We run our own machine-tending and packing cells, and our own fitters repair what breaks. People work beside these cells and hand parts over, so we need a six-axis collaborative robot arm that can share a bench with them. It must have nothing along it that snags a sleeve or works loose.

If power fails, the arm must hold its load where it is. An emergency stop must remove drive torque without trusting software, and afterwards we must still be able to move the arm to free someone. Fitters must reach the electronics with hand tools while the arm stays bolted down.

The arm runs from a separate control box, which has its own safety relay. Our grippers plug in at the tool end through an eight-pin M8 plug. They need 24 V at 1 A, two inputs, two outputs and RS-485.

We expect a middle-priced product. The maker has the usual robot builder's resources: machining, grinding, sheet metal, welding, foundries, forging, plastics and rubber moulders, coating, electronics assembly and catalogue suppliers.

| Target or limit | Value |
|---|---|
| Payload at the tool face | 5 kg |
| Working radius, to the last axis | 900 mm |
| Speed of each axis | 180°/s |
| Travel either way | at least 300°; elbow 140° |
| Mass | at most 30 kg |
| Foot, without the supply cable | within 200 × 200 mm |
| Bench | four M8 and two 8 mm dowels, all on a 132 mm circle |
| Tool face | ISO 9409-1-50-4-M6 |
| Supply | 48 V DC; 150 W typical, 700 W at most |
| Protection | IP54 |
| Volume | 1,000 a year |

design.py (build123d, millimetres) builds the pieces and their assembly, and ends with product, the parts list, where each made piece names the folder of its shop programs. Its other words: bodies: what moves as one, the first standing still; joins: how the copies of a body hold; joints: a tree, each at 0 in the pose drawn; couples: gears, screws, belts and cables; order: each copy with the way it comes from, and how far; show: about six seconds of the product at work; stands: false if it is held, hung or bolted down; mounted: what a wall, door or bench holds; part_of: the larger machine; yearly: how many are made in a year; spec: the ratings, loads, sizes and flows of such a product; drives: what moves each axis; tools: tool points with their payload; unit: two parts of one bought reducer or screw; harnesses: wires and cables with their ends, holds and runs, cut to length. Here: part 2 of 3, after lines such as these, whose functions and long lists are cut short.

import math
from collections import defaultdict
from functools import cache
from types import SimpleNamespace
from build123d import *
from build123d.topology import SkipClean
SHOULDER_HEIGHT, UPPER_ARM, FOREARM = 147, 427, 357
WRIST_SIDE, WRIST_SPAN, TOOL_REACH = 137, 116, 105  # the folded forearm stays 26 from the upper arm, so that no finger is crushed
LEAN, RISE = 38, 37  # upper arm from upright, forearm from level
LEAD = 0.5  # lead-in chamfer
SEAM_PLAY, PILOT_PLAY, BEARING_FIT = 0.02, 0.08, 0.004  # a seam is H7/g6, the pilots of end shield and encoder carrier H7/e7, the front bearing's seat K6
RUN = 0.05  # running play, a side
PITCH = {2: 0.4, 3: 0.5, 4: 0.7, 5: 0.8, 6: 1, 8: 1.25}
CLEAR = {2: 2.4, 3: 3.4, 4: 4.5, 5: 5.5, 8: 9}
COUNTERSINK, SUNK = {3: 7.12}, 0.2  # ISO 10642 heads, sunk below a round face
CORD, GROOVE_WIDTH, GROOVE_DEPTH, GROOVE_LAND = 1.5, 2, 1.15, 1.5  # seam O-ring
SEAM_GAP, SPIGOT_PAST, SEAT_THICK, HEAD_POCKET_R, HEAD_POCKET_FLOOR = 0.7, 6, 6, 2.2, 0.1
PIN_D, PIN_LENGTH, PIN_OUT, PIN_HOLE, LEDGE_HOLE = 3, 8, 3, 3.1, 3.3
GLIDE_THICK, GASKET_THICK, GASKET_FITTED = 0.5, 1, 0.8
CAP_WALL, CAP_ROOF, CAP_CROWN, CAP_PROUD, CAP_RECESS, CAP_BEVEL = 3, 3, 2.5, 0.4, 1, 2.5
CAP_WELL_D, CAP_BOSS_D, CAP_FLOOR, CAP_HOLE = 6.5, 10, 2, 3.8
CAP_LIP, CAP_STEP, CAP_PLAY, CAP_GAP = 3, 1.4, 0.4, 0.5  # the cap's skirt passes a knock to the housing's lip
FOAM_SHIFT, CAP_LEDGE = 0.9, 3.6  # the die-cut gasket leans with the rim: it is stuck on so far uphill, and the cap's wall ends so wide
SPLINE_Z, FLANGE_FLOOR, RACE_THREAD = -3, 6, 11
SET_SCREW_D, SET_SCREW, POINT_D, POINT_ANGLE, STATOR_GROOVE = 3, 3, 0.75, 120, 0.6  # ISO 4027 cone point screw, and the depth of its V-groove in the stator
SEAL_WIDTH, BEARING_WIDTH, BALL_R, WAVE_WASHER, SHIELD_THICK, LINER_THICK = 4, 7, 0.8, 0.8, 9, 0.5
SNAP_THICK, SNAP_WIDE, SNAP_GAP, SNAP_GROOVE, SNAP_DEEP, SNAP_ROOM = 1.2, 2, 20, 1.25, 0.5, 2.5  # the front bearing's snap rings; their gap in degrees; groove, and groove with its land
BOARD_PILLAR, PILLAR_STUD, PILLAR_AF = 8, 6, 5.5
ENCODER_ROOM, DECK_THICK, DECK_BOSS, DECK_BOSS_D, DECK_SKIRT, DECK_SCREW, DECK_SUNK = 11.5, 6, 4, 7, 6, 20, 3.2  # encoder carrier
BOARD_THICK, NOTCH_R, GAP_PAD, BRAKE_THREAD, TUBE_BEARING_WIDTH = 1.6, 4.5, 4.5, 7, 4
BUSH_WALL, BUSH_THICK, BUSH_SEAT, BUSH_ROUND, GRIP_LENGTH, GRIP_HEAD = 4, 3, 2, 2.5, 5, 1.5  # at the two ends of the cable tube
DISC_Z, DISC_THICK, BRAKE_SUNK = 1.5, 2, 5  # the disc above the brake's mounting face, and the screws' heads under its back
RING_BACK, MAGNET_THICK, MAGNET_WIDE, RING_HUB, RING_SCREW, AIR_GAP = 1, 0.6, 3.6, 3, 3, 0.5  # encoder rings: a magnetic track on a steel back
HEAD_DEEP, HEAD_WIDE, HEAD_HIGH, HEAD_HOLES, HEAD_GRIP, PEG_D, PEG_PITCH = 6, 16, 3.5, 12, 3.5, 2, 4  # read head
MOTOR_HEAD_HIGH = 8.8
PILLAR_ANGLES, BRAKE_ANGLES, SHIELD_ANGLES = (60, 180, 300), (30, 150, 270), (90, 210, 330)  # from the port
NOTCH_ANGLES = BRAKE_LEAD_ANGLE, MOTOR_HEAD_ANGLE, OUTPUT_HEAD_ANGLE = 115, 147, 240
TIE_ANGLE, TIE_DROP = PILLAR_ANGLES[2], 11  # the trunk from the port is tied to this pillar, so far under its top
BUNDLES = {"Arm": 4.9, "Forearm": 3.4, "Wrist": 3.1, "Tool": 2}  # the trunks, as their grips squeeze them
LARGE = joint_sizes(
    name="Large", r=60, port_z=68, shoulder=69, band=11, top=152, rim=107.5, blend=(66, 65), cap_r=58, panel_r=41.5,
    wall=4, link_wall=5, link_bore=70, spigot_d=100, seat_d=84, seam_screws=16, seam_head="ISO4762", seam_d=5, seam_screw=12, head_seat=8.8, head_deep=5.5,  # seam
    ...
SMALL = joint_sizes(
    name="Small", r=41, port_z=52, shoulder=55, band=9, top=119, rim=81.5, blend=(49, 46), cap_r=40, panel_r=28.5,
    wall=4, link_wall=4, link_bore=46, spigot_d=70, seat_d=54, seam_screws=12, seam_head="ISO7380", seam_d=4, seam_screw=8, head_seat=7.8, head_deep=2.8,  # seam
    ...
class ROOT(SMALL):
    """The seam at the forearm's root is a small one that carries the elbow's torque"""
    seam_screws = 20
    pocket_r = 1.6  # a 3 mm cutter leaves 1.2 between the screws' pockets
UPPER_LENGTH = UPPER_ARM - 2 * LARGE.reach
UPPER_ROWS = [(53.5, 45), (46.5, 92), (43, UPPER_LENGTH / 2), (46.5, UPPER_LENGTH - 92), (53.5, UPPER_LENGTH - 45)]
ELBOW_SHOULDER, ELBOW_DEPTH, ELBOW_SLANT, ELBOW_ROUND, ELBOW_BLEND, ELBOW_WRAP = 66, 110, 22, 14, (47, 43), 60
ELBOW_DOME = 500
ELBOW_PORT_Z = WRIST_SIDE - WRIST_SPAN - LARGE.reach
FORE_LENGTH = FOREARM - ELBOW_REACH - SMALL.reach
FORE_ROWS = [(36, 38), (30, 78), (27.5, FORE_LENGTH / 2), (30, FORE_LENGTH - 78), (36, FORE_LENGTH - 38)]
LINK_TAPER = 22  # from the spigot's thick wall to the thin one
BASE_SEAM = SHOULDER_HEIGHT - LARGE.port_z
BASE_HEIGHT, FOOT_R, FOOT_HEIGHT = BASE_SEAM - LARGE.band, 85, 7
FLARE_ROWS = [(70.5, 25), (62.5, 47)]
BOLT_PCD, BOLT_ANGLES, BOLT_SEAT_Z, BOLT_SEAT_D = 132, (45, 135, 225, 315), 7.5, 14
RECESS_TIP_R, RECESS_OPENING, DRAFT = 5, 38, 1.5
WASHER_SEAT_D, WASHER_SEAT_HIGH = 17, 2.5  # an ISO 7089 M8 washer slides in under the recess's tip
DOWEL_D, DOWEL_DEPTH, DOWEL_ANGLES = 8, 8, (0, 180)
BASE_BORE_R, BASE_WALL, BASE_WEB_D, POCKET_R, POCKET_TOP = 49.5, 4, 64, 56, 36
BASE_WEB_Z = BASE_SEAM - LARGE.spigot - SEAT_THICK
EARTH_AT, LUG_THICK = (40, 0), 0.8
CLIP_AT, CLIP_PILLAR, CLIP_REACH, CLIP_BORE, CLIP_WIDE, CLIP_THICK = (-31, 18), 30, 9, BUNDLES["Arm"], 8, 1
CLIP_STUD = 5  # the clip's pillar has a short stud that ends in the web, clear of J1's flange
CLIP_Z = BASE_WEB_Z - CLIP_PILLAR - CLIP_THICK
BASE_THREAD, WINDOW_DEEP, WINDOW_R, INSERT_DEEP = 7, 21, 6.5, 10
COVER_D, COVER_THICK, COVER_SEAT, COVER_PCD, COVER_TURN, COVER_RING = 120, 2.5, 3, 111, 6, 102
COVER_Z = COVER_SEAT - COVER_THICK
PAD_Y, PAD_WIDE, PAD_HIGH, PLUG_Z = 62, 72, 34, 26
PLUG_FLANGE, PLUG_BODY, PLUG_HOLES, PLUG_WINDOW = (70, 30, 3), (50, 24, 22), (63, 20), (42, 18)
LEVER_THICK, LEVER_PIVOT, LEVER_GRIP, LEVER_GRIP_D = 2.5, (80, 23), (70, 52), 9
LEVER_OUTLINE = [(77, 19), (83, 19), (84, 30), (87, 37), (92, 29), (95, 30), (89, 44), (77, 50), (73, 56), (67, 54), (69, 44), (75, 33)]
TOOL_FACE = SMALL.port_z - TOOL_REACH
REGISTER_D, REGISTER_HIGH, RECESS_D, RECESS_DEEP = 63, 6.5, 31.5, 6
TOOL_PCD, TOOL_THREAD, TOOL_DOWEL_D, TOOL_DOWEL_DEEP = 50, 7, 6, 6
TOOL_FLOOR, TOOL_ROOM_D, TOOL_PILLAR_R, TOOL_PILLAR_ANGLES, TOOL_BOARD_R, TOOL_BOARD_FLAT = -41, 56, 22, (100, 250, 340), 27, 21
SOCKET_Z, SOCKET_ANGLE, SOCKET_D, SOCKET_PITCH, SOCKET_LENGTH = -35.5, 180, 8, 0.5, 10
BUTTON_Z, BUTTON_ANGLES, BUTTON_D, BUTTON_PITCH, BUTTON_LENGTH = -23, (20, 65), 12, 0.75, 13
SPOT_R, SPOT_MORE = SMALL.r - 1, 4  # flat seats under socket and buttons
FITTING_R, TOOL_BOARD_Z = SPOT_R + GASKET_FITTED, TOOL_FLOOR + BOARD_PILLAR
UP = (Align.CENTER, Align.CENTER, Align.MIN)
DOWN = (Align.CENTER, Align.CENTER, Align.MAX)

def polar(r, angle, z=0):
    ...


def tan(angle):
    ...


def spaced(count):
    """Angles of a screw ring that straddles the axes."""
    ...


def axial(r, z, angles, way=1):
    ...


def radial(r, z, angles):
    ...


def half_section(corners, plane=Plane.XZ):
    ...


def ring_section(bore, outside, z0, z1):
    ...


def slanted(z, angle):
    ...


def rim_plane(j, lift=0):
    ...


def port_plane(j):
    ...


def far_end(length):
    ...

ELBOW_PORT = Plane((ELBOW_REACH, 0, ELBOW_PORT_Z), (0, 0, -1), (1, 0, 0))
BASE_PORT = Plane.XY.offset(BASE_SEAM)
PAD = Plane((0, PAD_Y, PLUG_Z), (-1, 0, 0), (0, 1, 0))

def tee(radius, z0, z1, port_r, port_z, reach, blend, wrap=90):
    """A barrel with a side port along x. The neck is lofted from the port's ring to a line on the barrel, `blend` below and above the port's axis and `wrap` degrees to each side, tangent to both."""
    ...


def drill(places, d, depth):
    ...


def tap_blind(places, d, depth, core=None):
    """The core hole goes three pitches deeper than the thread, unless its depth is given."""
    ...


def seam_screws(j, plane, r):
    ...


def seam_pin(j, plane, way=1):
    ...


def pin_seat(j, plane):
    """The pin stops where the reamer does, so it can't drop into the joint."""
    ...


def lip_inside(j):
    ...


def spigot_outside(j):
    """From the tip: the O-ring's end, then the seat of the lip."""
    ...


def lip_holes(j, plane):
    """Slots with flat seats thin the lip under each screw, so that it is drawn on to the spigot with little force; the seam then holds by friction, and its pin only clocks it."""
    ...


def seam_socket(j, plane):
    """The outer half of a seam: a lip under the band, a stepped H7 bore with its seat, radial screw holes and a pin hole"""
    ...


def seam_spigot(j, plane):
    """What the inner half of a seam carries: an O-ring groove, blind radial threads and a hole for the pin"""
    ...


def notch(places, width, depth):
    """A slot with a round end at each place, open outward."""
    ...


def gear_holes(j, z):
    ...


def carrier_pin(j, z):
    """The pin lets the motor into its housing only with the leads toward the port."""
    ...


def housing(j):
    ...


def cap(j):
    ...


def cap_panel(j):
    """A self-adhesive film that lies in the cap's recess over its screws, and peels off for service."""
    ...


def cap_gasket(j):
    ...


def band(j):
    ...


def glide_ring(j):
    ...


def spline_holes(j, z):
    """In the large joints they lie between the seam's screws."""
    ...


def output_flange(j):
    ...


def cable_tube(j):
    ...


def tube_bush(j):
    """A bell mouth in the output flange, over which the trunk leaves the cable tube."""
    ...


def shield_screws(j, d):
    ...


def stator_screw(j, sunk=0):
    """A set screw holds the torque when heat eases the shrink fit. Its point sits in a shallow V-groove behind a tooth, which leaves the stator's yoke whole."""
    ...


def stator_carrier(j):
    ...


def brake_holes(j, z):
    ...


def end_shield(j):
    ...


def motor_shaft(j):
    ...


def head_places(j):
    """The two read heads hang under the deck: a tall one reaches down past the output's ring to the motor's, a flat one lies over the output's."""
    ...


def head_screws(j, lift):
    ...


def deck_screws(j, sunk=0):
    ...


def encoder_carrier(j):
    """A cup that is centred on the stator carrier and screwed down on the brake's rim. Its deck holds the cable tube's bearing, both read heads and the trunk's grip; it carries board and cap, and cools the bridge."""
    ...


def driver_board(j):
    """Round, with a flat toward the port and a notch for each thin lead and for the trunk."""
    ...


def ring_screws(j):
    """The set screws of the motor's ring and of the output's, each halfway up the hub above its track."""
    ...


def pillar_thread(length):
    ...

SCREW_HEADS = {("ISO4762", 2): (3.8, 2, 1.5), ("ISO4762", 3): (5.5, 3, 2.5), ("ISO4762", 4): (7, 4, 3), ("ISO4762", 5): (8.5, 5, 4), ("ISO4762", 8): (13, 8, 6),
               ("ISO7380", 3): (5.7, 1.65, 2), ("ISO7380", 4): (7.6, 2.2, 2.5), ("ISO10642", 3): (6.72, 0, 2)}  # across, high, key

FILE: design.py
@cache
def make_seam_pin():
    with BuildPart() as part:
        Cylinder(PIN_D / 2, PIN_LENGTH, align=UP)
        chamfer(part.edges().filter_by(GeomType.CIRCLE), 0.3)
    return part.part


# ================================================================ links
def link_skin(j, length, rows):
    end = [(0, -j.spigot), *spigot_outside(j), ((j.spigot_d - SEAM_PLAY) / 2, 0), (j.r, 0)]
    with BuildPart() as skin:
        with BuildSketch(Plane.XZ):
            with BuildLine():
                Spline((j.r, 0), *rows, (j.r, length))
                Polyline(*[(r, length - z) for r, z in end[::-1]], *end)
            make_face()
        revolve(axis=Axis.Z)
    return skin.part


def link_room(j, length, rows):
    bore, end = j.link_bore / 2, j.spigot + 1
    first = j.r - j.link_wall - (j.r - rows[0][0]) * LINK_TAPER / rows[0][1]
    with BuildPart() as room:
        with BuildSketch(Plane.XZ):
            with BuildLine():
                wall = Spline((first, LINK_TAPER), *[(r - j.link_wall, z) for r, z in rows], (first, length - LINK_TAPER))
                Polyline(wall @ 1, (bore, length), (bore, length + end), (0, length + end), (0, -end), (bore, -end), (bore, 0), wall @ 0)
            make_face()
        revolve(axis=Axis.Z)
    return room.part


def link(foot, j, length, rows):
    with BuildPart() as part:
        add(link_skin(j, length, rows))
        add(link_room(j, length, rows), mode=Mode.SUBTRACT)
        seam_spigot(foot, Plane.XY)
        seam_spigot(j, far_end(length))
    return part.part


def make_upper_arm():
    return link(LARGE, LARGE, UPPER_LENGTH, UPPER_ROWS)


def make_forearm():
    return link(ROOT, SMALL, FORE_LENGTH, FORE_ROWS)


def elbow_body(wall, top, reach):
    """A barrel with the forearm's port, closed by a slanted, rounded end."""
    with BuildPart() as body:
        add(tee(LARGE.r - wall, -2 * ELBOW_DEPTH, top, SMALL.r - wall, ELBOW_PORT_Z, reach, [b - wall for b in ELBOW_BLEND], ELBOW_WRAP))
        with Locations(Plane(slanted(-ELBOW_DEPTH, -ELBOW_SLANT).offset(ELBOW_DOME).origin, (0, 0, 1), (0, 1, 0))):
            Sphere(ELBOW_DOME - wall, mode=Mode.INTERSECT)
        fillet(body.faces().filter_by(GeomType.SPHERE).edges(), ELBOW_ROUND - wall)
    return body.part


def elbow_room():
    seat = -LARGE.spigot - SEAT_THICK
    with BuildPart() as room:
        add(elbow_body(LARGE.wall, 0, LARGE.r - LARGE.wall + 1))
        split(bisect_by=Plane.XY.offset(seat), keep=Keep.BOTTOM)
        with Locations((0, 0, seat - 1)):
            Cylinder(LARGE.seat_d / 2, SEAT_THICK + 2, align=UP)
        with Locations(ELBOW_PORT.offset(1 - SMALL.spigot)):
            Cylinder(SMALL.seat_d / 2, LARGE.r / 2, align=DOWN)
    return room.part


def make_elbow():
    with BuildPart() as part:
        add(elbow_body(0, -LARGE.band, ELBOW_SHOULDER))
        add(elbow_room(), mode=Mode.SUBTRACT)
        seam_socket(LARGE, Plane.XY)
        seam_socket(ROOT, ELBOW_PORT)
    return part.part


# ================================================================ base
def bolt_recess(z0, grow=0):
    """A V with a round tip that opens along x, with draft."""
    r = RECESS_TIP_R + grow + (BASE_HEIGHT - BOLT_SEAT_Z) * tan(DRAFT)
    near = Vector(BOLT_PCD / 2, 0) + polar(r, 90 + RECESS_OPENING)
    far = near + polar(32, RECESS_OPENING)
    with BuildPart() as recess:
        with BuildSketch(Plane.XY.offset(BASE_HEIGHT + 1)):
            with BuildLine():
                ThreePointArc(near, (BOLT_PCD / 2 - r, 0), (near.X, -near.Y))
                Polyline((near.X, -near.Y), (far.X, -far.Y), far, near)
            make_face()
        extrude(amount=z0 - BASE_HEIGHT - 1)
        draft(recess.faces().sort_by(Axis.Z)[1:-1], Plane((0, 0, BASE_HEIGHT), z_dir=(0, 0, -1)), DRAFT)
    return recess.part


def base_skin(stock=0):
    """The flare with its four bolt recesses and the connector's pad; stock lies on the pad."""
    pad_floor, pad_y = PLUG_Z - PAD_HIGH / 2, PAD_Y + stock
    with BuildPart() as skin:
        with BuildSketch(Plane.XZ):
            with BuildLine():
                flare = Spline((FOOT_R, FOOT_HEIGHT), *FLARE_ROWS, (LARGE.r, BASE_HEIGHT))
                Polyline(flare @ 1, (0, BASE_HEIGHT), (0, -stock), (FOOT_R + stock / 2, -stock), flare @ 0)
            make_face()
        revolve(axis=Axis.Z)
        with Locations(*axial(0, 0, BOLT_ANGLES)):
            add(bolt_recess(BOLT_SEAT_Z + 1), mode=Mode.SUBTRACT)
        with BuildSketch(Plane.XY.offset(pad_floor)):
            with Locations((0, PAD_Y - 4)):
                Rectangle(PAD_WIDE + 2, 20)
        extrude(amount=PAD_HIGH, taper=DRAFT)
        lean = PAD_HIGH * tan(DRAFT) * bool(stock)
        extrude(half_section([(pad_y + lean, pad_floor), (FOOT_R + 5, pad_floor), (FOOT_R + 5, pad_floor + 2 * PAD_HIGH), (pad_y - lean, pad_floor + 2 * PAD_HIGH)], Plane.YZ),
                PAD_WIDE / 2 + 12, both=True, mode=Mode.SUBTRACT)
    return skin.part


def base_room(z0=-1):
    """What the lower die forms: the bore under the web, and pockets in the foot between bolts, dowels and pad"""
    inner = POCKET_R
    with BuildPart() as room:
        revolve(half_section([(inner + z0 * tan(2.5), z0), (FOOT_R - BASE_WALL - z0 * tan(3), z0), (FOOT_R - BASE_WALL - 4 * tan(3), 4),
                              (FLARE_ROWS[0][0] - BASE_WALL - 1, FLARE_ROWS[0][1]), (inner + 5, POCKET_TOP), (inner + POCKET_TOP * tan(2.5), POCKET_TOP)]), Axis.Z)
        with Locations(*axial(0, 0, BOLT_ANGLES)):
            add(bolt_recess(-5, BASE_WALL + 2), mode=Mode.SUBTRACT)
        with BuildSketch(Plane.XY.offset(POCKET_TOP + 1)):
            Rectangle(3 * FOOT_R, DOWEL_D + 2 * BASE_WALL)
        with BuildSketch(Plane.XY.offset(POCKET_TOP + 1)):
            with Locations((0, PAD_Y)):
                Rectangle(PAD_WIDE + 30, PAD_Y)
        for angle in BOLT_ANGLES[:2]:
            with BuildSketch(Plane.XY.offset(POCKET_TOP + 1)):
                Rectangle(BOLT_PCD, BOLT_SEAT_D + 2 * BASE_WALL, rotation=angle)
        extrude(amount=-POCKET_TOP - 6, taper=3, mode=Mode.SUBTRACT)
        revolve(half_section([(0, z0), (BASE_BORE_R - z0 * tan(2), z0), (BASE_BORE_R - BASE_WEB_Z * tan(2), BASE_WEB_Z, 2), (BASE_WEB_D / 2, BASE_WEB_Z), (BASE_WEB_D / 2 - 10 * tan(3), BASE_WEB_Z + 10), (0, BASE_WEB_Z + 10)]), Axis.Z)
    return room.part


def plug_holes(lift=0):
    return [PAD.location * Pos(x * PLUG_HOLES[0] / 2, y * PLUG_HOLES[1] / 2, lift) for x in (-1, 1) for y in (-1, 1)]


def cover_holes(z):
    return axial(COVER_PCD / 2, z, [angle + COVER_TURN for angle in BOLT_ANGLES], -1)


def make_base():
    with BuildPart() as part:
        add(base_skin())
        add(base_room(), mode=Mode.SUBTRACT)
        drill(axial(BOLT_PCD / 2, BASE_SEAM, BOLT_ANGLES), BOLT_SEAT_D, BASE_SEAM - BOLT_SEAT_Z)  # the spot-facer's way runs up to the neck
        add(notch(axial(BOLT_PCD / 2, BOLT_SEAT_Z + WASHER_SEAT_HIGH, BOLT_ANGLES), WASHER_SEAT_D, WASHER_SEAT_HIGH), mode=Mode.SUBTRACT)
        drill(axial(BOLT_PCD / 2, BOLT_SEAT_Z, BOLT_ANGLES), CLEAR[8], BOLT_SEAT_Z)
        drill(axial(BOLT_PCD / 2, 0, DOWEL_ANGLES, -1), DOWEL_D, DOWEL_DEPTH)
        Cylinder(COVER_D / 2 + 0.5, COVER_SEAT, align=UP, mode=Mode.SUBTRACT)
        revolve(ring_section(COVER_RING + CORD - GROOVE_WIDTH, COVER_RING + CORD + GROOVE_WIDTH, COVER_SEAT, COVER_SEAT + GROOVE_DEPTH), Axis.Z, mode=Mode.SUBTRACT)
        tap_blind(cover_holes(COVER_SEAT), 3, BASE_THREAD)
        with BuildSketch(PAD):
            RectangleRounded(*PLUG_WINDOW, WINDOW_R)
        extrude(amount=-WINDOW_DEEP, mode=Mode.SUBTRACT)
        tap_blind(plug_holes(), 3, BASE_THREAD)
        seam_socket(LARGE, BASE_PORT)
        drill([(*EARTH_AT, BASE_WEB_Z + SEAT_THICK)], 4, SEAT_THICK)
        drill([(*CLIP_AT, BASE_WEB_Z + SEAT_THICK)], 3, SEAT_THICK)
    return part.part


def make_base_cover():
    with BuildPart() as part:
        Cylinder(COVER_D / 2, COVER_THICK, align=UP)
        with Locations(*cover_holes(0)):
            CounterSinkHole(CLEAR[3] / 2, SCREW_HEADS["ISO10642", 3][0] / 2, COVER_THICK, 90)
    return part.part


def plug_flange():
    with BuildSketch() as sketch:
        RectangleRounded(*PLUG_FLANGE[:2], 3)
        with GridLocations(*PLUG_HOLES, 2, 2):
            Circle(CLEAR[3] / 2, mode=Mode.SUBTRACT)
    return sketch.sketch


def make_connector_gasket():
    with BuildPart() as part:
        extrude(plug_flange(), GASKET_THICK)
        Box(*PLUG_WINDOW, 4 * GASKET_THICK, mode=Mode.SUBTRACT)
    return part.part


def make_cable_clip():
    with BuildPart() as part:
        with BuildSketch(Plane.XZ):
            with Locations((-CLIP_WIDE / 2, 0)):
                Rectangle(CLIP_REACH + CLIP_WIDE / 2, 2 * CLIP_THICK, align=(Align.MIN, Align.CENTER))
            with Locations((CLIP_REACH, 0)):
                Circle(CLIP_BORE / 2 + CLIP_THICK)
                Circle(CLIP_BORE / 2, mode=Mode.SUBTRACT)
        extrude(amount=CLIP_WIDE / 2, both=True)
        Hole(CLEAR[3] / 2)
    return part.part


def make_base_connector():
    face = PAD.offset(GASKET_FITTED)
    with BuildPart() as part:
        extrude(face * plug_flange(), PLUG_FLANGE[2])
        with BuildSketch(face):
            RectangleRounded(*PLUG_BODY[:2], 4)
        extrude(amount=PLUG_BODY[2])
        with BuildSketch(face):  # the insert
            RectangleRounded(PLUG_WINDOW[0] - 1, PLUG_WINDOW[1] - 1, WINDOW_R)
        extrude(amount=-INSERT_DEEP)
        with BuildSketch(face.offset(PLUG_BODY[2])):
            RectangleRounded(PLUG_BODY[0] - 4, PLUG_BODY[1] - 4, 2)
            RectangleRounded(PLUG_BODY[0] - 9, PLUG_BODY[1] - 9, 1, mode=Mode.SUBTRACT)
            with GridLocations(6.5, 7, 6, 2):
                Circle(1.5)
        extrude(amount=-10, mode=Mode.SUBTRACT)
        with BuildSketch(Plane.YZ):
            with Locations(LEVER_PIVOT):
                Circle(2)
        extrude(amount=PLUG_BODY[0] / 2 + LEVER_THICK + 0.5, both=True)
    return part.part


def make_connector_lever():
    inside = PLUG_BODY[0] / 2 + 0.1
    with BuildPart() as part:
        with BuildSketch(Plane.YZ.offset(inside), Plane.YZ.offset(-inside - LEVER_THICK)) as cheek:
            Polygon(*LEVER_OUTLINE, align=None)
            fillet(cheek.vertices(), 1.2)
            with Locations(LEVER_PIVOT):
                Circle(2 + RUN, mode=Mode.SUBTRACT)
            with Locations((LEVER_PIVOT[0], LEVER_PIVOT[1] + 15)):
                SlotOverall(9, 5, rotation=90, mode=Mode.SUBTRACT)
        extrude(amount=LEVER_THICK)
        with BuildSketch(Plane.YZ):
            with Locations(LEVER_GRIP):
                Circle(LEVER_GRIP_D / 2)
        extrude(amount=inside + LEVER_THICK + 0.5, both=True)
    return part.part


# ================================================================ tool end
def tool_section():
    j, step, register = SMALL, TOOL_FACE + REGISTER_HIGH, (REGISTER_D - 0.02) / 2
    return [(0, TOOL_FACE + RECESS_DEEP), (RECESS_D / 2, TOOL_FACE + RECESS_DEEP), (RECESS_D / 2, TOOL_FACE, LEAD), (register, TOOL_FACE, LEAD), (register, step), (j.r, step, 1), (j.r, -j.band, 0.3),
            (j.lip_r, -j.band), (j.lip_r, -SEAM_GAP), *lip_inside(j), (TOOL_ROOM_D / 2, -j.spigot, 0.3), (TOOL_ROOM_D / 2, TOOL_FLOOR), (0, TOOL_FLOOR)]


def tool_fittings():
    """Place, thread and pitch of the socket and of each button."""
    return [(at, SOCKET_D, SOCKET_PITCH) for at in radial(SPOT_R, SOCKET_Z, [SOCKET_ANGLE])] + [(at, BUTTON_D, BUTTON_PITCH) for at in radial(SPOT_R, BUTTON_Z, BUTTON_ANGLES)]


def make_tool_ring():
    j = SMALL
    with BuildPart() as part:
        revolve(half_section(tool_section()), Axis.Z)
        tap_blind(axial(TOOL_PCD / 2, TOOL_FACE, spaced(4), -1), 6, TOOL_THREAD)
        drill(axial(TOOL_PCD / 2, TOOL_FACE, [SOCKET_ANGLE], -1), TOOL_DOWEL_D, TOOL_DOWEL_DEEP)
        lip_holes(j, Plane.XY)
        pin_seat(j, Plane.XY)
        tap_blind(axial(TOOL_PILLAR_R, TOOL_FLOOR, TOOL_PILLAR_ANGLES), 3, PILLAR_STUD + 1)
        for at, d, _ in tool_fittings():
            drill([at * Pos(0, 0, 2)], d + SPOT_MORE, 2)
            drill([at], d, SPOT_R - TOOL_ROOM_D / 2 + 1)
    return part.part


def make_tool_board():
    with BuildPart() as part:
        with BuildSketch():
            Circle(TOOL_BOARD_R)
            with Locations((-TOOL_BOARD_FLAT, 0)):
                Rectangle(TOOL_BOARD_R, 2 * TOOL_BOARD_R, align=(Align.MAX, Align.CENTER), mode=Mode.SUBTRACT)
            with Locations(*[polar(TOOL_PILLAR_R, a) for a in TOOL_PILLAR_ANGLES]):
                Circle(CLEAR[3] / 2, mode=Mode.SUBTRACT)
        extrude(amount=BOARD_THICK)
    return part.part


def make_tool_socket():  # M8, eight pins, IEC 61076-2-104
    with BuildPart() as part:
        r = SOCKET_D / 2
        revolve(half_section([(0, -SOCKET_LENGTH), (r, -SOCKET_LENGTH), (r, 0), (r + 1.2, 0), (r + 1.2, 2), (r + 0.6, 2), (r + 0.6, 8, 0.3), (r - 0.5, 8), (r - 0.5, 2), (r - 1.3, 2), (r - 1.3, 7), (0, 7)]), Axis.Z)
        drill([(0, 0, 7), *axial(1.8, 7, spaced(7))], 0.7, 4)
    return part.part


@cache
def make_button():
    with BuildPart() as part:
        r = BUTTON_D / 2
        revolve(half_section([(0, -BUTTON_LENGTH), (r, -BUTTON_LENGTH), (r, 0), (r + 1, 0), (r + 1, 1.5, LEAD), (r - 1, 1.5), (r - 1, 1), (r - 2, 1), (r - 2, 2, 0.3), (0, 2)]), Axis.Z)
    return part.part


# ================================================================ the made pieces of the two joint sizes
def make_large_housing():
    return housing(LARGE)


def make_small_housing():
    return housing(SMALL)


def make_large_cap():
    return cap(LARGE)


def make_small_cap():
    return cap(SMALL)


def make_large_cap_panel():
    return cap_panel(LARGE)


def make_small_cap_panel():
    return cap_panel(SMALL)


def make_large_cap_gasket():
    return cap_gasket(LARGE)


def make_small_cap_gasket():
    return cap_gasket(SMALL)


def make_large_band():
    return band(LARGE)


def make_small_band():
    return band(SMALL)


def make_large_glide_ring():
    return glide_ring(LARGE)


def make_small_glide_ring():
    return glide_ring(SMALL)


def make_large_output_flange():
    return output_flange(LARGE)


def make_small_output_flange():
    return output_flange(SMALL)


def make_large_cable_tube():
    return cable_tube(LARGE)


def make_small_cable_tube():
    return cable_tube(SMALL)


def make_large_tube_bush():
    return tube_bush(LARGE)


def make_small_tube_bush():
    return tube_bush(SMALL)


def make_large_stator_carrier():
    return stator_carrier(LARGE)


def make_small_stator_carrier():
    return stator_carrier(SMALL)


def make_large_end_shield():
    return end_shield(LARGE)


def make_small_end_shield():
    return end_shield(SMALL)


def make_large_motor_shaft():
    return motor_shaft(LARGE)


def make_small_motor_shaft():
    return motor_shaft(SMALL)


def make_large_encoder_carrier():
    return encoder_carrier(LARGE)


def make_small_encoder_carrier():
    return encoder_carrier(SMALL)


def make_large_driver_board():
    return driver_board(LARGE)


def make_small_driver_board():
    return driver_board(SMALL)


# ================================================================ where everything stands
def in_arm_plane(angle):
    return Vector(polar(1, angle).X, 0, polar(1, angle).Y)


X, Y, Z = Vector(1, 0, 0), Vector(0, 1, 0), Vector(0, 0, 1)
UPPER_WAY, FORE_WAY = in_arm_plane(90 - LEAN), in_arm_plane(180 - RISE)
SHOULDER_AT = Z * SHOULDER_HEIGHT
ELBOW_AT = SHOULDER_AT + UPPER_WAY * UPPER_ARM
WRIST_AT = ELBOW_AT + FORE_WAY * FOREARM - Y * WRIST_SIDE
HAND_AT = WRIST_AT - X * WRIST_SPAN
LINKS = ["base", "shoulder", "upper arm", "forearm", "wrist 1", "wrist 2", "tool"]


def axis(number, size, trunk, origin, port, cap_way, angle, travel=360):
    """A joint module, with the trunk that passes its tube. J1 and J2 ride on their own outputs; the others turn the next link."""
    name, before, after = f"J{number}", LINKS[number - 1], LINKS[number]
    case, output = (after, before) if number < 3 else (before, after)
    return SimpleNamespace(name=name, size=size, trunk=trunk, frame=Plane(origin, port, cap_way).location, before=before, after=after, case=case, output=output, rotor=f"{name} rotor", range=[-travel - angle, travel - angle])


J1, J2, J3, J4, J5, J6 = JOINTS = [
    axis(1, LARGE, "Arm", Z * BASE_SEAM, -Y, Z, 0),
    axis(2, LARGE, "Arm", SHOULDER_AT - Y * LARGE.reach, UPPER_WAY, -Y, -LEAN),
    axis(3, LARGE, "Forearm", ELBOW_AT - Y * LARGE.reach, -UPPER_WAY, -Y, 90 + LEAN - RISE, travel=160),
    axis(4, SMALL, "Wrist", WRIST_AT + Y * SMALL.reach, -FORE_WAY, Y, -RISE),
    axis(5, SMALL, "Wrist", WRIST_AT - X * SMALL.port_z, Y, X, 90),
    axis(6, SMALL, "Tool", HAND_AT - Z * SMALL.port_z, X, Z, 0)]
GRIPS = {"Shoulder cable grip": (LARGE, "Arm"), "Elbow cable grip": (LARGE, "Forearm"), "Wrist cable grip": (SMALL, "Wrist"), "Tool cable grip": (SMALL, "Tool")}


def grip(joint):
    return next(name for name, fits in GRIPS.items() if fits == (joint.size, joint.trunk))


def port(joint):
    return joint.frame * port_plane(joint.size).location


ELBOW_FRAME = Plane(J3.frame.position, FORE_WAY, -Y).location
SEAMS = {  # size, place and link of the outer half
    "J1": (LARGE, BASE_PORT.location, "base"), "J2": (LARGE, port(J1), "shoulder"),
    "upper arm foot": (LARGE, port(J2), "upper arm"), "upper arm head": (LARGE, port(J3), "upper arm"), "J3": (LARGE, ELBOW_FRAME, "forearm"),
    "forearm foot": (ROOT, ELBOW_FRAME * ELBOW_PORT.location, "forearm"), "forearm head": (SMALL, port(J4), "forearm"),
    "J4": (SMALL, port(J5), "wrist 1"), "J5": (SMALL, port(J6), "wrist 2"), "J6": (SMALL, J6.frame, "tool")}

PLACES, COPIES, BODIES = defaultdict(list), defaultdict(list), {name: [] for name in LINKS + [joint.rotor for joint in JOINTS]}


def place(station, body, frame, pieces, size=None):
    """Notes the copies of each piece at a station. With a size, the pieces are that size's own."""
    for piece, places in pieces.items():
        name = f"{size.name} {piece}" if size else piece
        for at in places:
            PLACES[name].append(frame * at)
            COPIES[station, piece].append(f"{name}-{len(PLACES[name])}")
            BODIES[body].append(COPIES[station, piece][-1])


def at_z(*heights):
    return [Pos(0, 0, z) for z in heights]


def turned_over(z):
    return [far_end(z).location]


HERE = at_z(0)

for joint in JOINTS:
    j, name, output = joint.size, joint.name, SEAMS[joint.name][1]
    place(name, joint.case, joint.frame, {
        **dict.fromkeys(["housing", "cap", "stator carrier", "end shield", "stator", "brake", "flexspline", "roller outer ring", "encoder carrier"], HERE),
        "cap panel": at_z(j.top - CAP_RECESS), "cap gasket": [rim_plane(j, CAP_LIP).location * Pos(FOAM_SHIFT, 0, 0)], "gap pad": axial(j.pad_at, j.deck_top, [0]), "driver board": at_z(j.board_z),
        "ball outer ring": at_z(j.front_z, j.shield_z), "bore snap ring": at_z(j.front_top), "wave washer": at_z(j.shield_z + BEARING_WIDTH), "bearing O-ring": at_z(j.shield_z + BEARING_WIDTH / 2), "tube outer ring": at_z(j.deck_z),
        "output seal": at_z(LEAD), "motor seal": turned_over(j.seal_z + SEAL_WIDTH), "gear O-ring": at_z(j.carrier_z - 0.4), "lead liner": axial(j.lead_r, j.shield_z, [0]),
        "gear screw": gear_holes(j, j.race_z), "brake screw": brake_holes(j, j.brake_top - BRAKE_SUNK), "cap pillar": axial(j.pillar_r, j.board_top, PILLAR_ANGLES)}, j)
    place(name, joint.case, joint.frame, {
        "Shield screw": shield_screws(j, j.barrel_d - 2 * SUNK), "Stator screw": stator_screw(j, j.point_deep - SET_SCREW), "Carrier pin": carrier_pin(j, j.carrier_z + PIN_LENGTH + 0.2),
        "Motor read head": head_places(j)[:1], "Read head": head_places(j)[1:], "Read head screw": head_screws(j, HEAD_GRIP), "Deck screw": deck_screws(j, DECK_SUNK), grip(joint): at_z(j.board_z),
        "Cap washer": axial(j.pillar_r, j.boss_z + CAP_FLOOR, PILLAR_ANGLES), "Cap screw": axial(j.pillar_r, j.boss_z + CAP_FLOOR + GASKET_FITTED, PILLAR_ANGLES)})
    place(name, joint.rotor, joint.frame, {
        **dict.fromkeys(["motor shaft", "rotor", "wave generator", "brake disc", "motor encoder ring"], HERE), "ball inner ring": at_z(j.front_z, j.shield_z), "shaft snap ring": at_z(j.front_z - SNAP_THICK)}, j)
    place(name, joint.output, output, {
        **dict.fromkeys(["output flange", "cable tube", "circular spline", "roller inner ring"], HERE), "tube inner ring": at_z(j.deck_z),
        "nose seal": at_z(SPLINE_Z - SEAL_WIDTH), "glide ring": at_z(-SEAM_GAP), "tube bush": [] if joint is J6 else turned_over(BUSH_SEAT - j.spigot),
        "spline O-ring": at_z(SPLINE_Z + 0.4), "flange screw": spline_holes(j, SPLINE_Z - FLANGE_FLOOR)}, j)
    place(name, joint.output, joint.frame, {"output encoder ring": HERE}, j)
    for body, at in zip((joint.rotor, joint.output), ring_screws(j)):
        place(name, body, joint.frame, {"Ring screw": [at]})
for name, (j, frame, body) in SEAMS.items():
    place(name, body, frame, {"band": HERE, "seam O-ring": at_z(GROOVE_LAND + GROOVE_WIDTH / 2 - j.spigot), "seam screw": seam_screws(j, Plane.XY, j.head_r)}, j)
    place(name, body, frame, {"Seam pin": [at * Pos(0, 0, PIN_OUT - PIN_LENGTH) for at in seam_pin(j, Plane.XY)]})
place("base", "base", Location(), {
    **dict.fromkeys(["Base", "Base connector", "Connector lever"], HERE), "Connector gasket": [PAD.location], "Connector screw": plug_holes(GASKET_FITTED + PLUG_FLANGE[2]),
    "Base cover": at_z(COVER_Z), "Cover O-ring": at_z(COVER_SEAT + GROOVE_DEPTH / 2), "Cover screw": cover_holes(COVER_Z),
    "Earth screw": [Pos(*EARTH_AT) * at for at in turned_over(BASE_WEB_Z - LUG_THICK)], "Bench bolt": axial(BOLT_PCD / 2, BOLT_SEAT_Z, BOLT_ANGLES),
    "Clip pillar": [Pos(*CLIP_AT) * at for at in turned_over(BASE_WEB_Z)], "Cable clip": [Pos(*CLIP_AT, CLIP_Z)], "Clip screw": [Pos(*CLIP_AT) * at for at in turned_over(CLIP_Z - CLIP_THICK)]})
place("tool", "tool", J6.frame, {
    "Tool ring": HERE, "Tool board": at_z(TOOL_BOARD_Z), "Tool socket": radial(FITTING_R, SOCKET_Z, [SOCKET_ANGLE]), "Button": radial(FITTING_R, BUTTON_Z, BUTTON_ANGLES),
    "Socket washer": radial(SPOT_R, SOCKET_Z, [SOCKET_ANGLE]), "Button washer": radial(SPOT_R, BUTTON_Z, BUTTON_ANGLES), grip(J6): turned_over(BUSH_SEAT - SMALL.spigot),
    "Board pillar": axial(TOOL_PILLAR_R, TOOL_FLOOR, TOOL_PILLAR_ANGLES), "Tool board screw": axial(TOOL_PILLAR_R, TOOL_BOARD_Z + BOARD_THICK, TOOL_PILLAR_ANGLES)})
place("links", "upper arm", port(J2), {"Upper arm": HERE})
place("links", "forearm", ELBOW_FRAME, {"Elbow": HERE, "Forearm": [ELBOW_PORT.location]})


def point(frame, *local):
    return [round(v, 3) for v in (frame * Pos(*local)).position]


def way(frame, *local):
    return [round(v, 6) for v in (frame * Pos(*local)).position - frame.position]


def copy(station, piece, number=0):
    return COPIES[station, piece][number]


# ================================================================ parts list
def made(name, material, finish):
    return {name: {"folder": name.lower().replace(" ", "_"), "material": material, "finish": finish}}


def bought(name, grams, finish, material="steel", **more):
    return {"bought": name, "grams": grams, "finish": finish, "material": material, **more}


def threads(places, d, depth, male=False, pitch=None):
    return [{"male": male, "d": d, "pitch": pitch or PITCH[d], "from": point(at, 0, 0, 0), "to": point(at, 0, 0, -depth)} for at in places]


def bought_pillar(length, stud=PILLAR_STUD):
    return bought(f"hexagon spacer M3 x {length}, male-female, stud {stud} long", round(0.3 + 0.17 * length, 1), "zinc steel", threads=threads(HERE, 3, stud, True) + threads(at_z(length), 3, pillar_thread(length)))


WHITE, BAR, SHEET = "#ececea paint", "aluminium 6061-T6", "aluminium 5052-H32"
CAST = "aluminium A356"
# The joints' torques leave the reducers 65 % (small: 60 %) after 0.2 N m (0.06) of seal drag. The control box slows a move that would draw over 700 W.
RATINGS = {  # N m at the joint; lasting amps (rms) of motor, brake and trunk; newtons of the wave washer; grams of the bought parts
    LARGE: SimpleNamespace(rated=140, peak=204, motor="2.4 N m at 16 A, peak 3.4 N m at 23 A", amps=16, brake="2.5 N m 48 V 10 W", brake_amps=0.21, trunk_amps=16, preload=200,
                           spline=180, inner=400, outer=440, flex=110, wave=160, stator=540, rotor=240, magnet=490, disc=28, ball=30, tube_ball=6, ring=32),
    SMALL: SimpleNamespace(rated=14, peak=28, motor="0.3 N m at 2.5 A, peak 0.55 N m at 4.6 A", amps=2.5, brake="0.3 N m 48 V 5 W", brake_amps=0.1, trunk_amps=6.3, preload=60,
                           spline=42, inner=130, outer=135, flex=40, wave=36, stator=100, rotor=42, magnet=140, disc=6, ball=18, tube_ball=3, ring=20)}


def joint_parts(j):
    n, g = j.name, RATINGS[j]
    reducer = f"strain wave reducer SHG-{j.gear_size}-100, hollow, with crossed roller bearing"
    motor = f"frameless brushless motor {j.stator_d} x {j.stack}, 48 V 3030 rpm, {g.motor}, with a 10k thermistor in the winding"
    brake = f"spring-applied brake {g.brake}"
    ball = bought(f"ball bearing {j.bearing}-2Z/C3 {j.journal_d} x {j.bearing_d} x {BEARING_WIDTH}", g.ball / 2, "steel")
    tube_ball = bought(f"ball bearing {j.tube_bearing}-2Z {j.tube_seat_d} x {j.tube_bearing_d} x {TUBE_BEARING_WIDTH}", g.tube_ball / 2, "steel")
    seals = {"output seal": (j.hub_d, j.hub_seal_d, j.hub_seal), "motor seal": (j.journal_d, j.seal_d, SEAL_WIDTH), "nose seal": (j.nose_d, j.nose_seal_d, SEAL_WIDTH)}
    return {
        **made(f"{n} housing", CAST, WHITE), **made(f"{n} cap", "ABS", "black plastic"), **made(f"{n} cap panel", "PC", "black plastic"), **made(f"{n} cap gasket", "foam", "black rubber"),
        **made(f"{n} band", "silicone", "#f4f4f2 plastic"), **made(f"{n} glide ring", "PET", "white plastic"),
        **made(f"{n} output flange", BAR, "aluminium"), **made(f"{n} cable tube", BAR, "aluminium"), **made(f"{n} stator carrier", BAR, "aluminium"),
        **made(f"{n} end shield", BAR, "aluminium"), **made(f"{n} motor shaft", "alloy steel 42CrMo4", "steel"),
        **made(f"{n} encoder carrier", BAR, "aluminium"), **made(f"{n} tube bush", "acetal (POM)", "white plastic"), **made(f"{n} driver board", "FR4", "green plastic"),
        f"{n} circular spline": bought(reducer, g.spline, "blackened steel"), f"{n} flexspline": bought(reducer, g.flex, "steel"), f"{n} wave generator": bought(reducer, g.wave, "steel"),
        f"{n} roller outer ring": bought(reducer, g.outer, "steel"),
        f"{n} roller inner ring": bought(reducer, g.inner, "steel", threads=threads(spline_holes(j, j.spline_top), j.screw, RACE_THREAD)),
        f"{n} stator": bought(motor, g.stator, "copper"), f"{n} rotor": bought(motor, g.rotor, "steel"),
        f"{n} brake": bought(brake, g.magnet, "zinc steel", threads=threads(deck_screws(j, j.deck_top - j.brake_top), 3, BRAKE_THREAD)),
        f"{n} brake disc": bought(brake, g.disc, "blackened steel"),
        f"{n} ball inner ring": ball, f"{n} ball outer ring": ball, f"{n} tube inner ring": tube_ball, f"{n} tube outer ring": tube_ball,
        f"{n} wave washer": bought(f"wave spring washer for a {j.bearing_d} bearing, free height 2, {g.preload} N as fitted", j.bearing_d / 32, "blackened steel"),
        **{f"{n} {seat} snap ring": bought(f"snap ring without lugs for a {d} {seat}, flat wire {SNAP_WIDE} x {SNAP_THICK}", round(d / 18, 1), "blackened steel", "spring steel", flexible=True)
           for seat, d in (("bore", j.bearing_d), ("shaft", j.journal_d))},
        f"{n} motor encoder ring": bought(f"absolute magnetic ring {j.motor_ring_d}, 2 mm poles, on a steel set screw hub, bore {j.nose_d}", g.ring, "dark grey paint", threads=threads(ring_screws(j)[:1], 2, RING_SCREW)),
        f"{n} output encoder ring": bought(f"absolute magnetic ring {j.output_ring_d}, 2 mm poles, on a steel set screw hub, bore {j.ring_bore}", g.ring / 2, "dark grey paint", threads=threads(ring_screws(j)[1:], 2, RING_SCREW)),
        **{f"{n} {name}": bought("rotary lip seal {} x {} x {} NBR".format(*sizes), round(sizes[1] / 12), "black rubber", "rubber NBR") for name, sizes in seals.items()},
        f"{n} gap pad": bought("soft thermal gap pad {} x {} x {}, 3 W/mK, self-adhesive".format(*j.pad, GAP_PAD), round(math.prod(j.pad) * GAP_PAD * 0.003), "#8fa6bd plastic", "silicone"),
        f"{n} lead liner": bought(f"self-adhesive silicone tape {SHIELD_THICK} x {LINER_THICK}", 0.1, "black rubber", "silicone"),
        f"{n} gear O-ring": {"bought": f"ORING {j.gear_ring}x1"}, f"{n} spline O-ring": {"bought": f"ORING {j.spline_ring}x1"}, f"{n} seam O-ring": {"bought": f"ORING {seam_ring(j)}x{CORD}"},
        f"{n} bearing O-ring": {"bought": f"ORING {j.bearing_d}x1"},
        f"{n} gear screw": {"bought": f"ISO4762 M{j.screw}x{j.gear_screw}"}, f"{n} flange screw": {"bought": f"ISO4762 M{j.screw}x{j.flange_screw}"},
        f"{n} seam screw": {"bought": f"{j.seam_head} M{j.seam_d}x{j.seam_screw}"}, f"{n} brake screw": {"bought": f"ISO4762 M3x{j.brake_screw}"},
        f"{n} cap pillar": bought_pillar(j.cap_pillar)}


def seam_ring(j):
    return j.gland_d - 3


PIECES = {
    **made("Base", CAST, "black paint"), **made("Base cover", SHEET, "aluminium"), **made("Upper arm", CAST, WHITE), **made("Elbow", CAST, WHITE),
    **made("Forearm", CAST, WHITE), **made("Tool ring", BAR, "aluminium"), **made("Tool board", "FR4", "green plastic"), **joint_parts(LARGE), **joint_parts(SMALL),
    "Base connector": bought("heavy-duty bulkhead connector 12 + PE, 16 A, with crimped leads and locking lever", 80, "light grey paint", "aluminium"),
    "Connector lever": bought("heavy-duty bulkhead connector 12 + PE, 16 A, with crimped leads and locking lever", 9, "#1c7fd0 plastic", "PA6-GF30"),
    "Connector gasket": bought("flange gasket of the bulkhead connector, NBR", 1.5, "black rubber", "rubber NBR"),
    "Tool socket": bought("M8 panel socket, 8 pins, 30 V 1.5 A, with leads", 7, "steel", "brass", threads=threads(HERE, SOCKET_D, SOCKET_LENGTH, True, SOCKET_PITCH)),
    "Button": bought("push button 12 mm with status light ring, IP65, with leads", 7, "steel", "brass", threads=threads(HERE, BUTTON_D, BUTTON_LENGTH, True, BUTTON_PITCH)),
    **{f"{name} washer": bought(f"sealing washer M{d} x {GASKET_THICK}, NBR, captive", d / 200, "black rubber", "rubber NBR") for name, d in (("Cap", 3), ("Socket", SOCKET_D), ("Button", BUTTON_D))},
    **{name: bought(f"absolute magnetic encoder read head, {high} high, with non-volatile turn counter, SPI, 3.3 V 30 mA, with leads", grams, "black plastic", "aluminium",
                    threads=threads([Pos(0, side * HEAD_HOLES / 2) for side in (-1, 1)], 2, HEAD_HIGH)) for name, high, grams in (("Read head", HEAD_HIGH, 2), ("Motor read head", MOTOR_HEAD_HIGH, 3))},
    **{name: bought(f"slit strain relief grommet for a {j.tube_bore} hole and a {BUNDLES[trunk]} bundle", j.tube_bore / 10, "black rubber", "rubber NBR") for name, (j, trunk) in GRIPS.items()},
    "Board pillar": bought_pillar(BOARD_PILLAR), **dict.fromkeys(["Seam pin", "Carrier pin"], {"bought": f"ISO2338 {PIN_D}x{PIN_LENGTH}"}),
    "Deck screw": {"bought": f"ISO4762 M3x{DECK_SCREW}"}, "Ring screw": {"bought": f"ISO4026 M2x{RING_SCREW}"},
    "Stator screw": bought(f"cone point set screw ISO 4027 M{SET_SCREW_D} x {SET_SCREW}", 0.1, "blackened steel", threads=threads(HERE, SET_SCREW_D, SET_SCREW, True)),
    "Shield screw": {"bought": "ISO10642 M3x8"}, "Cover screw": {"bought": "ISO10642 M3x8"}, "Read head screw": {"bought": "ISO4762 M2x6"},
    "Cap screw": {"bought": "ISO7380 M3x8", "finish": "blackened steel"}, "Tool board screw": {"bought": "ISO7380 M3x6"},
    "Clip pillar": bought_pillar(CLIP_PILLAR, CLIP_STUD), "Cable clip": bought(f"nylon P-clip for a {CLIP_BORE} bundle", 0.5, "white plastic", "PA6"), "Clip screw": {"bought": "ISO7380 M3x8"},
    "Cover O-ring": {"bought": f"ORING {COVER_RING}x{CORD}"}, "Connector screw": {"bought": "ISO4762 M3x10"}, "Earth screw": {"bought": "ISO4762 M4x6"},
    "Bench bolt": bought("socket head screw M8, drawn down to the bench's face", 13, "zinc steel", hosted=True, threads=threads(HERE, 8, BOLT_SEAT_Z, True))}

# ================================================================ joins
# All screws and pillars take medium threadlocker, but for those in the plastic caps, which have a nylon patch.
# The seams' screws (10.9) are tightened crosswise, M5 to 6 N m (5 kN at least) and M4 to 2.8 N m (3 kN), with the spigot dry and pushed home.
#   At the loosest fit and a friction of 0.2, a large seam then holds 400 N m, the forearm's root 300 and a wrist seam 140.
# The front motor bearing locates the shaft: each of its rings lies between a shoulder and a snap ring.
# The rear one's outer ring floats on its wave washer, which is stronger than the wave generator's thrust; the tube bearing's floats in the encoder carrier.
JOINS = []
for joint in JOINTS:
    JOINS += [[copy(joint.name, a), copy(joint.name, b), how] for a, b, how in (
        ("stator", "stator carrier", "press"), ("rotor", "motor shaft", "press"), ("wave generator", "motor shaft", "press"),
        ("motor seal", "stator carrier", "press"), ("output seal", "housing", "press"), ("nose seal", "output flange", "press"), ("lead liner", "end shield", "glue"),
        ("cable tube", "output flange", "press"), ("tube inner ring", "cable tube", "press"), ("ball outer ring", "stator carrier", "press"), ("Carrier pin", "stator carrier", "press"),
        (grip(joint), "encoder carrier", "press"), ("gap pad", "encoder carrier", "glue"), ("cap gasket", "housing", "glue"), ("cap panel", "cap", "glue"),
        ("bore snap ring", "stator carrier", "snap"), ("shaft snap ring", "motor shaft", "snap"))]
    JOINS += [[ring, copy(joint.name, "motor shaft"), "press"] for ring in COPIES[joint.name, "ball inner ring"]]
    JOINS += [[copy("tool", grip(J6)) if joint is J6 else copy(joint.name, "tube bush"), copy(joint.name, "output flange"), "press"]]
SOCKETS = ["Base-1", *[copy(n, "housing") for n in ("J1", "J2", "J3")], "Elbow-1", "Elbow-1", *[copy(n, "housing") for n in ("J4", "J5", "J6")], "Tool ring-1"]
JOINS += [[copy(seam, "Seam pin"), socket, "press"] for seam, socket in zip(SEAMS, SOCKETS)]


# ================================================================ order of assembly
def put(names, frame=None, side=1, travel=0):
    return {"put": names, "from": way(frame, 0, 0, side), "travel": travel} if frame else {"put": names}


def driven_in(station, piece, travel=15):
    """One step for each copy, along its own axis."""
    return [put([name], PLACES[name.rpartition("-")[0]][int(name.rpartition("-")[2]) - 1], 1, travel) for name in COPIES[station, piece]]


def module_steps(joint):
    """Motor and reducer are built as a cartridge that slides into the housing's mouth; the electronics follow from the cap's side."""
    n, j = joint.name, joint.size

    def step(side, *pieces, number=None):
        names = [name for p in pieces for name in ([f"@{n} {p[1:]}"] if p[0] == "@" else COPIES[n, p] if number is None else [copy(n, p, number)])]
        return put(names, joint.frame if side else None, side, j.top)

    def group(name, *steps):
        return {"group": f"{n} {name}", "steps": list(steps)}

    return [
        group("rotor set", step(0, "motor shaft"), step(1, "rotor"), step(1, "ball inner ring", "ball outer ring", number=1)),
        group("shield", step(0, "end shield"), step(1, "lead liner"), {"put": COPIES[n, "bearing O-ring"], "in_place": "opened"}),  # a closed ring, bent into its groove
        group("cartridge", step(0, "stator carrier"), step(1, "Carrier pin"), step(1, "stator"), *driven_in(n, "Stator screw"),
              step(1, "ball inner ring", "ball outer ring", number=0), step(1, "bore snap ring"),  # through the stator's bore, once the carrier has cooled
              step(1, "@rotor set"),  # a sleeve backs the inner ring through the seal's empty bore while the shaft is pressed in
              step(-1, "shaft snap ring"), step(-1, "motor seal"),  # both over a thin fitting sleeve, which guards track and lip
              step(1, "wave washer"), step(1, "@shield"), *driven_in(n, "Shield screw"), step(1, "brake", "brake disc"), step(1, "brake screw"), step(1, "motor encoder ring"),
              step(-1, "gear O-ring"), step(-1, "flexspline", "roller outer ring", "roller inner ring", "circular spline", "wave generator")),
        group("output", step(0, "output flange"), step(1, "nose seal"), step(1, "cable tube"), step(1, "glide ring"), *[step(-1, "tube bush")] * (joint is not J6)),
        group("readers", step(0, "encoder carrier"), step(-1, "Motor read head", "Read head"), step(1, "Read head screw")),
        group("module", step(0, "housing"), step(-1, "@cartridge"), step(-1, "gear screw"), step(-1, "output seal"), step(-1, "spline O-ring"), step(-1, "@output"), step(-1, "flange screw"),
              step(1, "output encoder ring"), step(1, "tube inner ring", "tube outer ring"), step(1, "@readers"), step(1, "Deck screw"),
              *driven_in(n, "Ring screw"),  # each ring is slid against a 0.5 feeler strip, laid under its head through the lead's notch, and locked
              step(1, "gap pad"), step(1, "driver board"), step(1, "cap pillar"))]


def grip_step(joint):
    """The grip is laid round the threaded trunk and pushed into its neck."""
    return put(COPIES[joint.name, grip(joint)], joint.frame, 1, 20)


def seam_steps(seam, comer, side):
    """side 1: the spigot comes to the socket; -1: the socket, with its pin, comes to the spigot."""
    frame, pin = SEAMS[seam][1], put(COPIES[seam, "Seam pin"], SEAMS[seam][1], 1, 25)
    ring = {"put": COPIES[seam, "seam O-ring"], "in_place": "opened"}  # a closed ring, stretched over the spigot
    there, brought = (pin, ring) if side > 0 else (ring, pin)
    return [there, {"group": f"{seam} seam", "steps": [put([comer]), brought]}, put([f"@{seam} seam"], frame, side, 30), *driven_in(seam, "seam screw", 25)]


WORLD = Location()
ORDER = [
    put(["Base-1"]), put(["Connector gasket-1"], PAD.location, 1, 40), put(["Base connector-1", "Connector lever-1"], PAD.location, 1, 40),
    *driven_in("base", "Connector screw", 40), *driven_in("base", "Earth screw", 70),
    *[step for joint in JOINTS for step in module_steps(joint)],
    {"group": "tool end", "steps": [put(["Tool ring-1"]), *[put(COPIES["tool", piece], J6.frame, 1, 50) for piece in ("Board pillar", "Tool board", "Tool board screw")],
                                    *[step for piece in ("Socket washer", "Tool socket", "Button washer", "Button") for step in driven_in("tool", piece, 20)]]},
    {"group": "shoulder", "steps": [put(["@J1 module"]), *seam_steps("J2", "@J2 module", 1), grip_step(J2)]},  # off the base, where a straight driver reaches all round this seam
    *seam_steps("J1", "@shoulder", 1), grip_step(J1), *[put(COPIES["base", piece], WORLD, -1, 70) for piece in ("Clip pillar", "Cable clip", "Clip screw")],
    *seam_steps("upper arm foot", "Upper arm-1", 1), *seam_steps("upper arm head", "@J3 module", -1),
    *seam_steps("J3", "Elbow-1", -1), *seam_steps("forearm foot", "Forearm-1", 1), *seam_steps("forearm head", "@J4 module", -1), grip_step(J3),
    *seam_steps("J4", "@J5 module", -1), grip_step(J4), *seam_steps("J5", "@J6 module", -1), grip_step(J5), grip_step(J6), put(COPIES["tool", grip(J6)], J6.frame, -1, 20), *seam_steps("J6", "@tool end", -1),
    *[put(COPIES[joint.name, piece], joint.frame, 1, 80) for joint in JOINTS for piece in ("cap gasket", "cap", "Cap washer", "Cap screw", "cap panel")],
    *[{"put": COPIES[seam, "band"], "in_place": "opened"} for seam in SEAMS],  # closed rings that wait beside their seams and are slid over the screws
    *[put(COPIES["base", piece], WORLD, -1, 20) for piece in ("Cover O-ring", "Base cover", "Cover screw")],
    *[{"put": [bolt], "path": [[0, 0, 25], list(polar(120, angle))]} for bolt, angle in zip(COPIES["base", "Bench bolt"], BOLT_ANGLES)]]

# ================================================================ wiring
SIGNAL_NETS, FUSED_NETS = ["AUX", "SAFE", "CANH", "CANL"], ["+48V", "SAFE"]
POLE_PINS = {LARGE: 4, SMALL: 2}  # thin wires side by side share a pole's current, each on its own contact, and bear more twist than one thick one
POWER_NETS = {j: ["+48V"] * pins + ["GND"] * pins for j, pins in POLE_PINS.items()}
TRUNK_NETS = {j: ["+48V"] * pins + ["AUX", "CANH"] + ["GND"] * pins + ["SAFE", "CANL"] for j, pins in POLE_PINS.items()}
THIN_NETS = {LARGE: SIGNAL_NETS, SMALL: [*SIGNAL_NETS, "GND"]}
MOTOR_NETS = {LARGE: [*"UUVV", "NTC", *"WWUUVV", "GND", *"WW"], SMALL: ["U", "NTC", "V", "GND", "W"]}
MOTOR_HEAD_NETS, OUTPUT_HEAD_NETS, BRAKE_NETS = ["+3V3", "GND", "MISO", "SCK", "CS_MOTOR"], ["+3V3", "GND", "MOSI", "MISO", "SCK", "CS"], ["VSAFE", "BRAKE"]
SOCKET_NETS = ["RS485A", "RS485B", "DI2", "DI1", "+24V", "DO2", "DO1", "GND"]
BUTTON_NETS = [[f"KEY{n}", "GND", f"LAMP{n}", "GND"] for n in (1, 2)]
TOOL_TRUNK_AT, TOOL_SOCKET_AT, TOOL_BUTTON_AT = (9, -12), (-14, 0), ((10, -1), (2, 9))  # on the tool board
# Three rails of 48 V come from the control box through the base connector and run from board to board; in the arm they share only GND.
# +48V feeds the six bridges and nothing else: 16 A breaker, four AWG20 a pole; beyond the elbow a 6.3 A fuse, and two AWG22 a pole, in the wrist two AWG24.
#   The box's contactor opens it; its 51 V chopper stays on the arm's side. A large motor has four AWG20 a phase.
#   So a Micro-Fit 3.0 contact (5 A) carries 4 A, and a Nano-Fit contact (6 A) 3.2 A.
# SAFE, 1 A (fuses: 1.6 A in the box, 1 A at the elbow), comes through the stop circuit's safety relay. Behind a fuse and a diode on each driver (VSAFE) it alone feeds the brake and
#   the gate drivers' +12V. No motor can feed it, so when it is cut all torque is off and all brakes close, whatever the processors do. With +48V off it opens a brake to free a person.
# AUX, 0.7 A (1 A fuse in the box), stays on in a stop. It feeds each board's +3V3 (0.15 A: processor, fieldbus, read heads, thermistors) and the tool socket's switched +24V, 1 A.
# On each driver: J1 trunk through the tube, J2 trunk through the port, J3 motor and its thermistor, J4 brake, J5 motor encoder, J6 output encoder.
# J7 takes the thin wires through the tube, so that every plug passes its tube. J8, on a large driver, is the fused outlet to the wrist.
# On the tool board: J1 trunk, J2 tool socket, J3 and J4 the lit buttons.
COLOURS = {"+48V": "red", "VSAFE": "yellow", "SAFE": "yellow", "AUX": "orange", "+24V": "grey", "+3V3": "orange", "GND": "black", "CANH": "white", "CANL": "blue", "U": "brown", "V": "grey", "W": "blue", "NTC": "white"}
OTHER_COLOURS = ["brown", "yellow", "blue", "violet", "white", "green", "pink"]
SIGNAL_AMPS = {"Arm": (0.7, 1, 0.05, 0.05), **dict.fromkeys(["Forearm", "Wrist"], (0.65, 0.35, 0.05, 0.05)), "Tool": (0.6, 0, 0.05, 0.05)}
POWER_WIRES = {"Tool": [("GND", "AWG26", SIGNAL_AMPS["Tool"][0])],
               **{kind: [(net, size, RATINGS[j].trunk_amps / POLE_PINS[j]) for net in POWER_NETS[j]] for kind, j, size in (("Arm", LARGE, "AWG20"), ("Forearm", SMALL, "AWG22"), ("Wrist", SMALL, "AWG24"))}}
CUT = {LARGE: {"in the notch": 24, "motor": 62, "brake": 56, "motor encoder": 58, "output encoder": 70, "to the tie": 38, "J1": 44, "J7": 44, "J8": 44},  # free lengths behind the plugs
       SMALL: {"in the notch": 19, "motor": 59, "brake": 55, "motor encoder": 52, "output encoder": 55, "to the tie": 30, "J1": 38, "J7": 44}}


def wires(nets, size, amps):
    return [[net, f"a.{pin}", f"b.{pin}", f"{size} {COLOURS.get(net) or OTHER_COLOURS[pin - 1]}", amps] for pin, net in enumerate(nets, 1) if net]


def socket(joint, ref, **more):
    return {"board": copy(joint.name, "driver board"), "ref": ref, **more}


def lead(name, length, after, on, frame, at, out, through, plug, cores):
    """The leads that a unit comes with, and their plug."""
    return {"name": name, "after": after, "ends": {"a": {"on": on, "by": "lead", "at": point(frame, *at), "out": way(frame, *out)}, "b": plug},
            "runs": [["a", length, *[point(frame, *p) for p in through], "b"]], "wires": cores}


def under_the_cap(j, a, b):
    """The top of a loop between two places on the board."""
    return (a[0] + b[0]) / 2, (a[1] + b[1]) / 2, j.top - CAP_ROOF - 3


def joint_leads(joint):
    n, j, frame = joint.name, joint.size, joint.frame
    after, edge, nets = copy(n, "cap pillar"), j.board_flat + 4.5, MOTOR_NETS[j]

    def over_the_notch(angle):
        return [polar(j.board_r - 2, angle, j.deck_top), polar(j.board_r - 1, angle, j.board_top + 8), polar((j.board_r + j.socket_r) / 2, angle, j.board_top + 14)]

    def head(number, piece, name, angle, ref, nets):
        at = (head_places(j)[number] * Pos(HEAD_DEEP / 2, 0, -HEAD_HIGH / 2)).position
        return lead(f"{n} {name}", CUT[j][name], after, copy(n, piece), frame, at, polar(1, angle), [polar(j.room_r + 1, angle, at.Z), *over_the_notch(angle)], socket(joint, ref), wires(nets, "AWG30 PTFE", 0.03))

    phases = wires([net if net in ("U", "V", "W") else None for net in nets], "AWG20 PTFE" if j is LARGE else "AWG22 PTFE", RATINGS[j].amps / nets.count("U"))
    thermistor = wires([net if net in ("NTC", "GND") else None for net in nets], "AWG26 PTFE", 0.001)
    loop = [point(frame, *p) for p in ((edge, 0, j.board_z), (edge + 2, 0, j.board_top + 12), under_the_cap(j, (edge + 2, 0), j.motor_socket))]
    fixed = {"by": "glue", "on": copy(n, "brake"), "at": point(frame, (j.barrel_d - j.lead_hole) / 2, 0, j.brake_top - 3), "along": way(frame, *Z), "after": copy(n, "brake screw")}
    return [
        {"name": f"{n} motor", "after": copy(n, "stator"), "wires": phases + thermistor, "holds": {"notch": fixed},  # a dab of silicone keeps the leads off the encoder ring
         "ends": {"a": {"on": copy(n, "stator"), "by": "lead", "at": point(frame, j.lead_r, 0, j.shield_z - 1), "out": way(frame, *Z)}, "b": socket(joint, "J3", after=after)},
         "runs": [["a", CUT[j]["in the notch"], "notch", CUT[j]["motor"], *loop, "b"]]},
        lead(f"{n} brake", CUT[j]["brake"], after, copy(n, "brake"), frame, polar(j.room_r, BRAKE_LEAD_ANGLE, j.brake_top), Z, over_the_notch(BRAKE_LEAD_ANGLE), socket(joint, "J4"), wires(BRAKE_NETS, "AWG26 PTFE", RATINGS[j].brake_amps)),
        head(0, "Motor read head", "motor encoder", MOTOR_HEAD_ANGLE, "J5", MOTOR_HEAD_NETS), head(1, "Read head", "output encoder", OUTPUT_HEAD_ANGLE, "J6", OUTPUT_HEAD_NETS)]


def port_end(joint, trunk, end):
    """A trunk's end that comes in through a port: plug with its nets, tie, and the run between them."""
    j, tie = joint.size, f"{joint.name} tie"
    spot = polar(j.pillar_r + (PILLAR_AF + BUNDLES[trunk]) / 2 + 0.3, TIE_ANGLE, j.boss_z - TIE_DROP)
    plug = socket(joint, "J2"), TRUNK_NETS[j]
    return SimpleNamespace(plugs={end: plug}, hold=tie, holds={tie: {"tie": copy(joint.name, "cap pillar", 2), "at": point(joint.frame, *spot), "along": way(joint.frame, 0, 0, 1)}},
                           runs=[[end, CUT[j]["to the tie"], point(joint.frame, *under_the_cap(j, j.port_socket, tuple(spot))), tie]],
                           way_out=[point(joint.frame, *p) for p in (polar(j.deck_r + 3.5, TIE_ANGLE + 5, j.deck_z), polar(j.deck_r + 5, TIE_ANGLE + 40, j.port_z + 16))])


def grip_hold(station, joint, z):
    name = copy(station, grip(joint))
    return {"by": name, "at": point(joint.frame, 0, 0, z), "along": way(joint.frame, 0, 0, 1), "after": name}
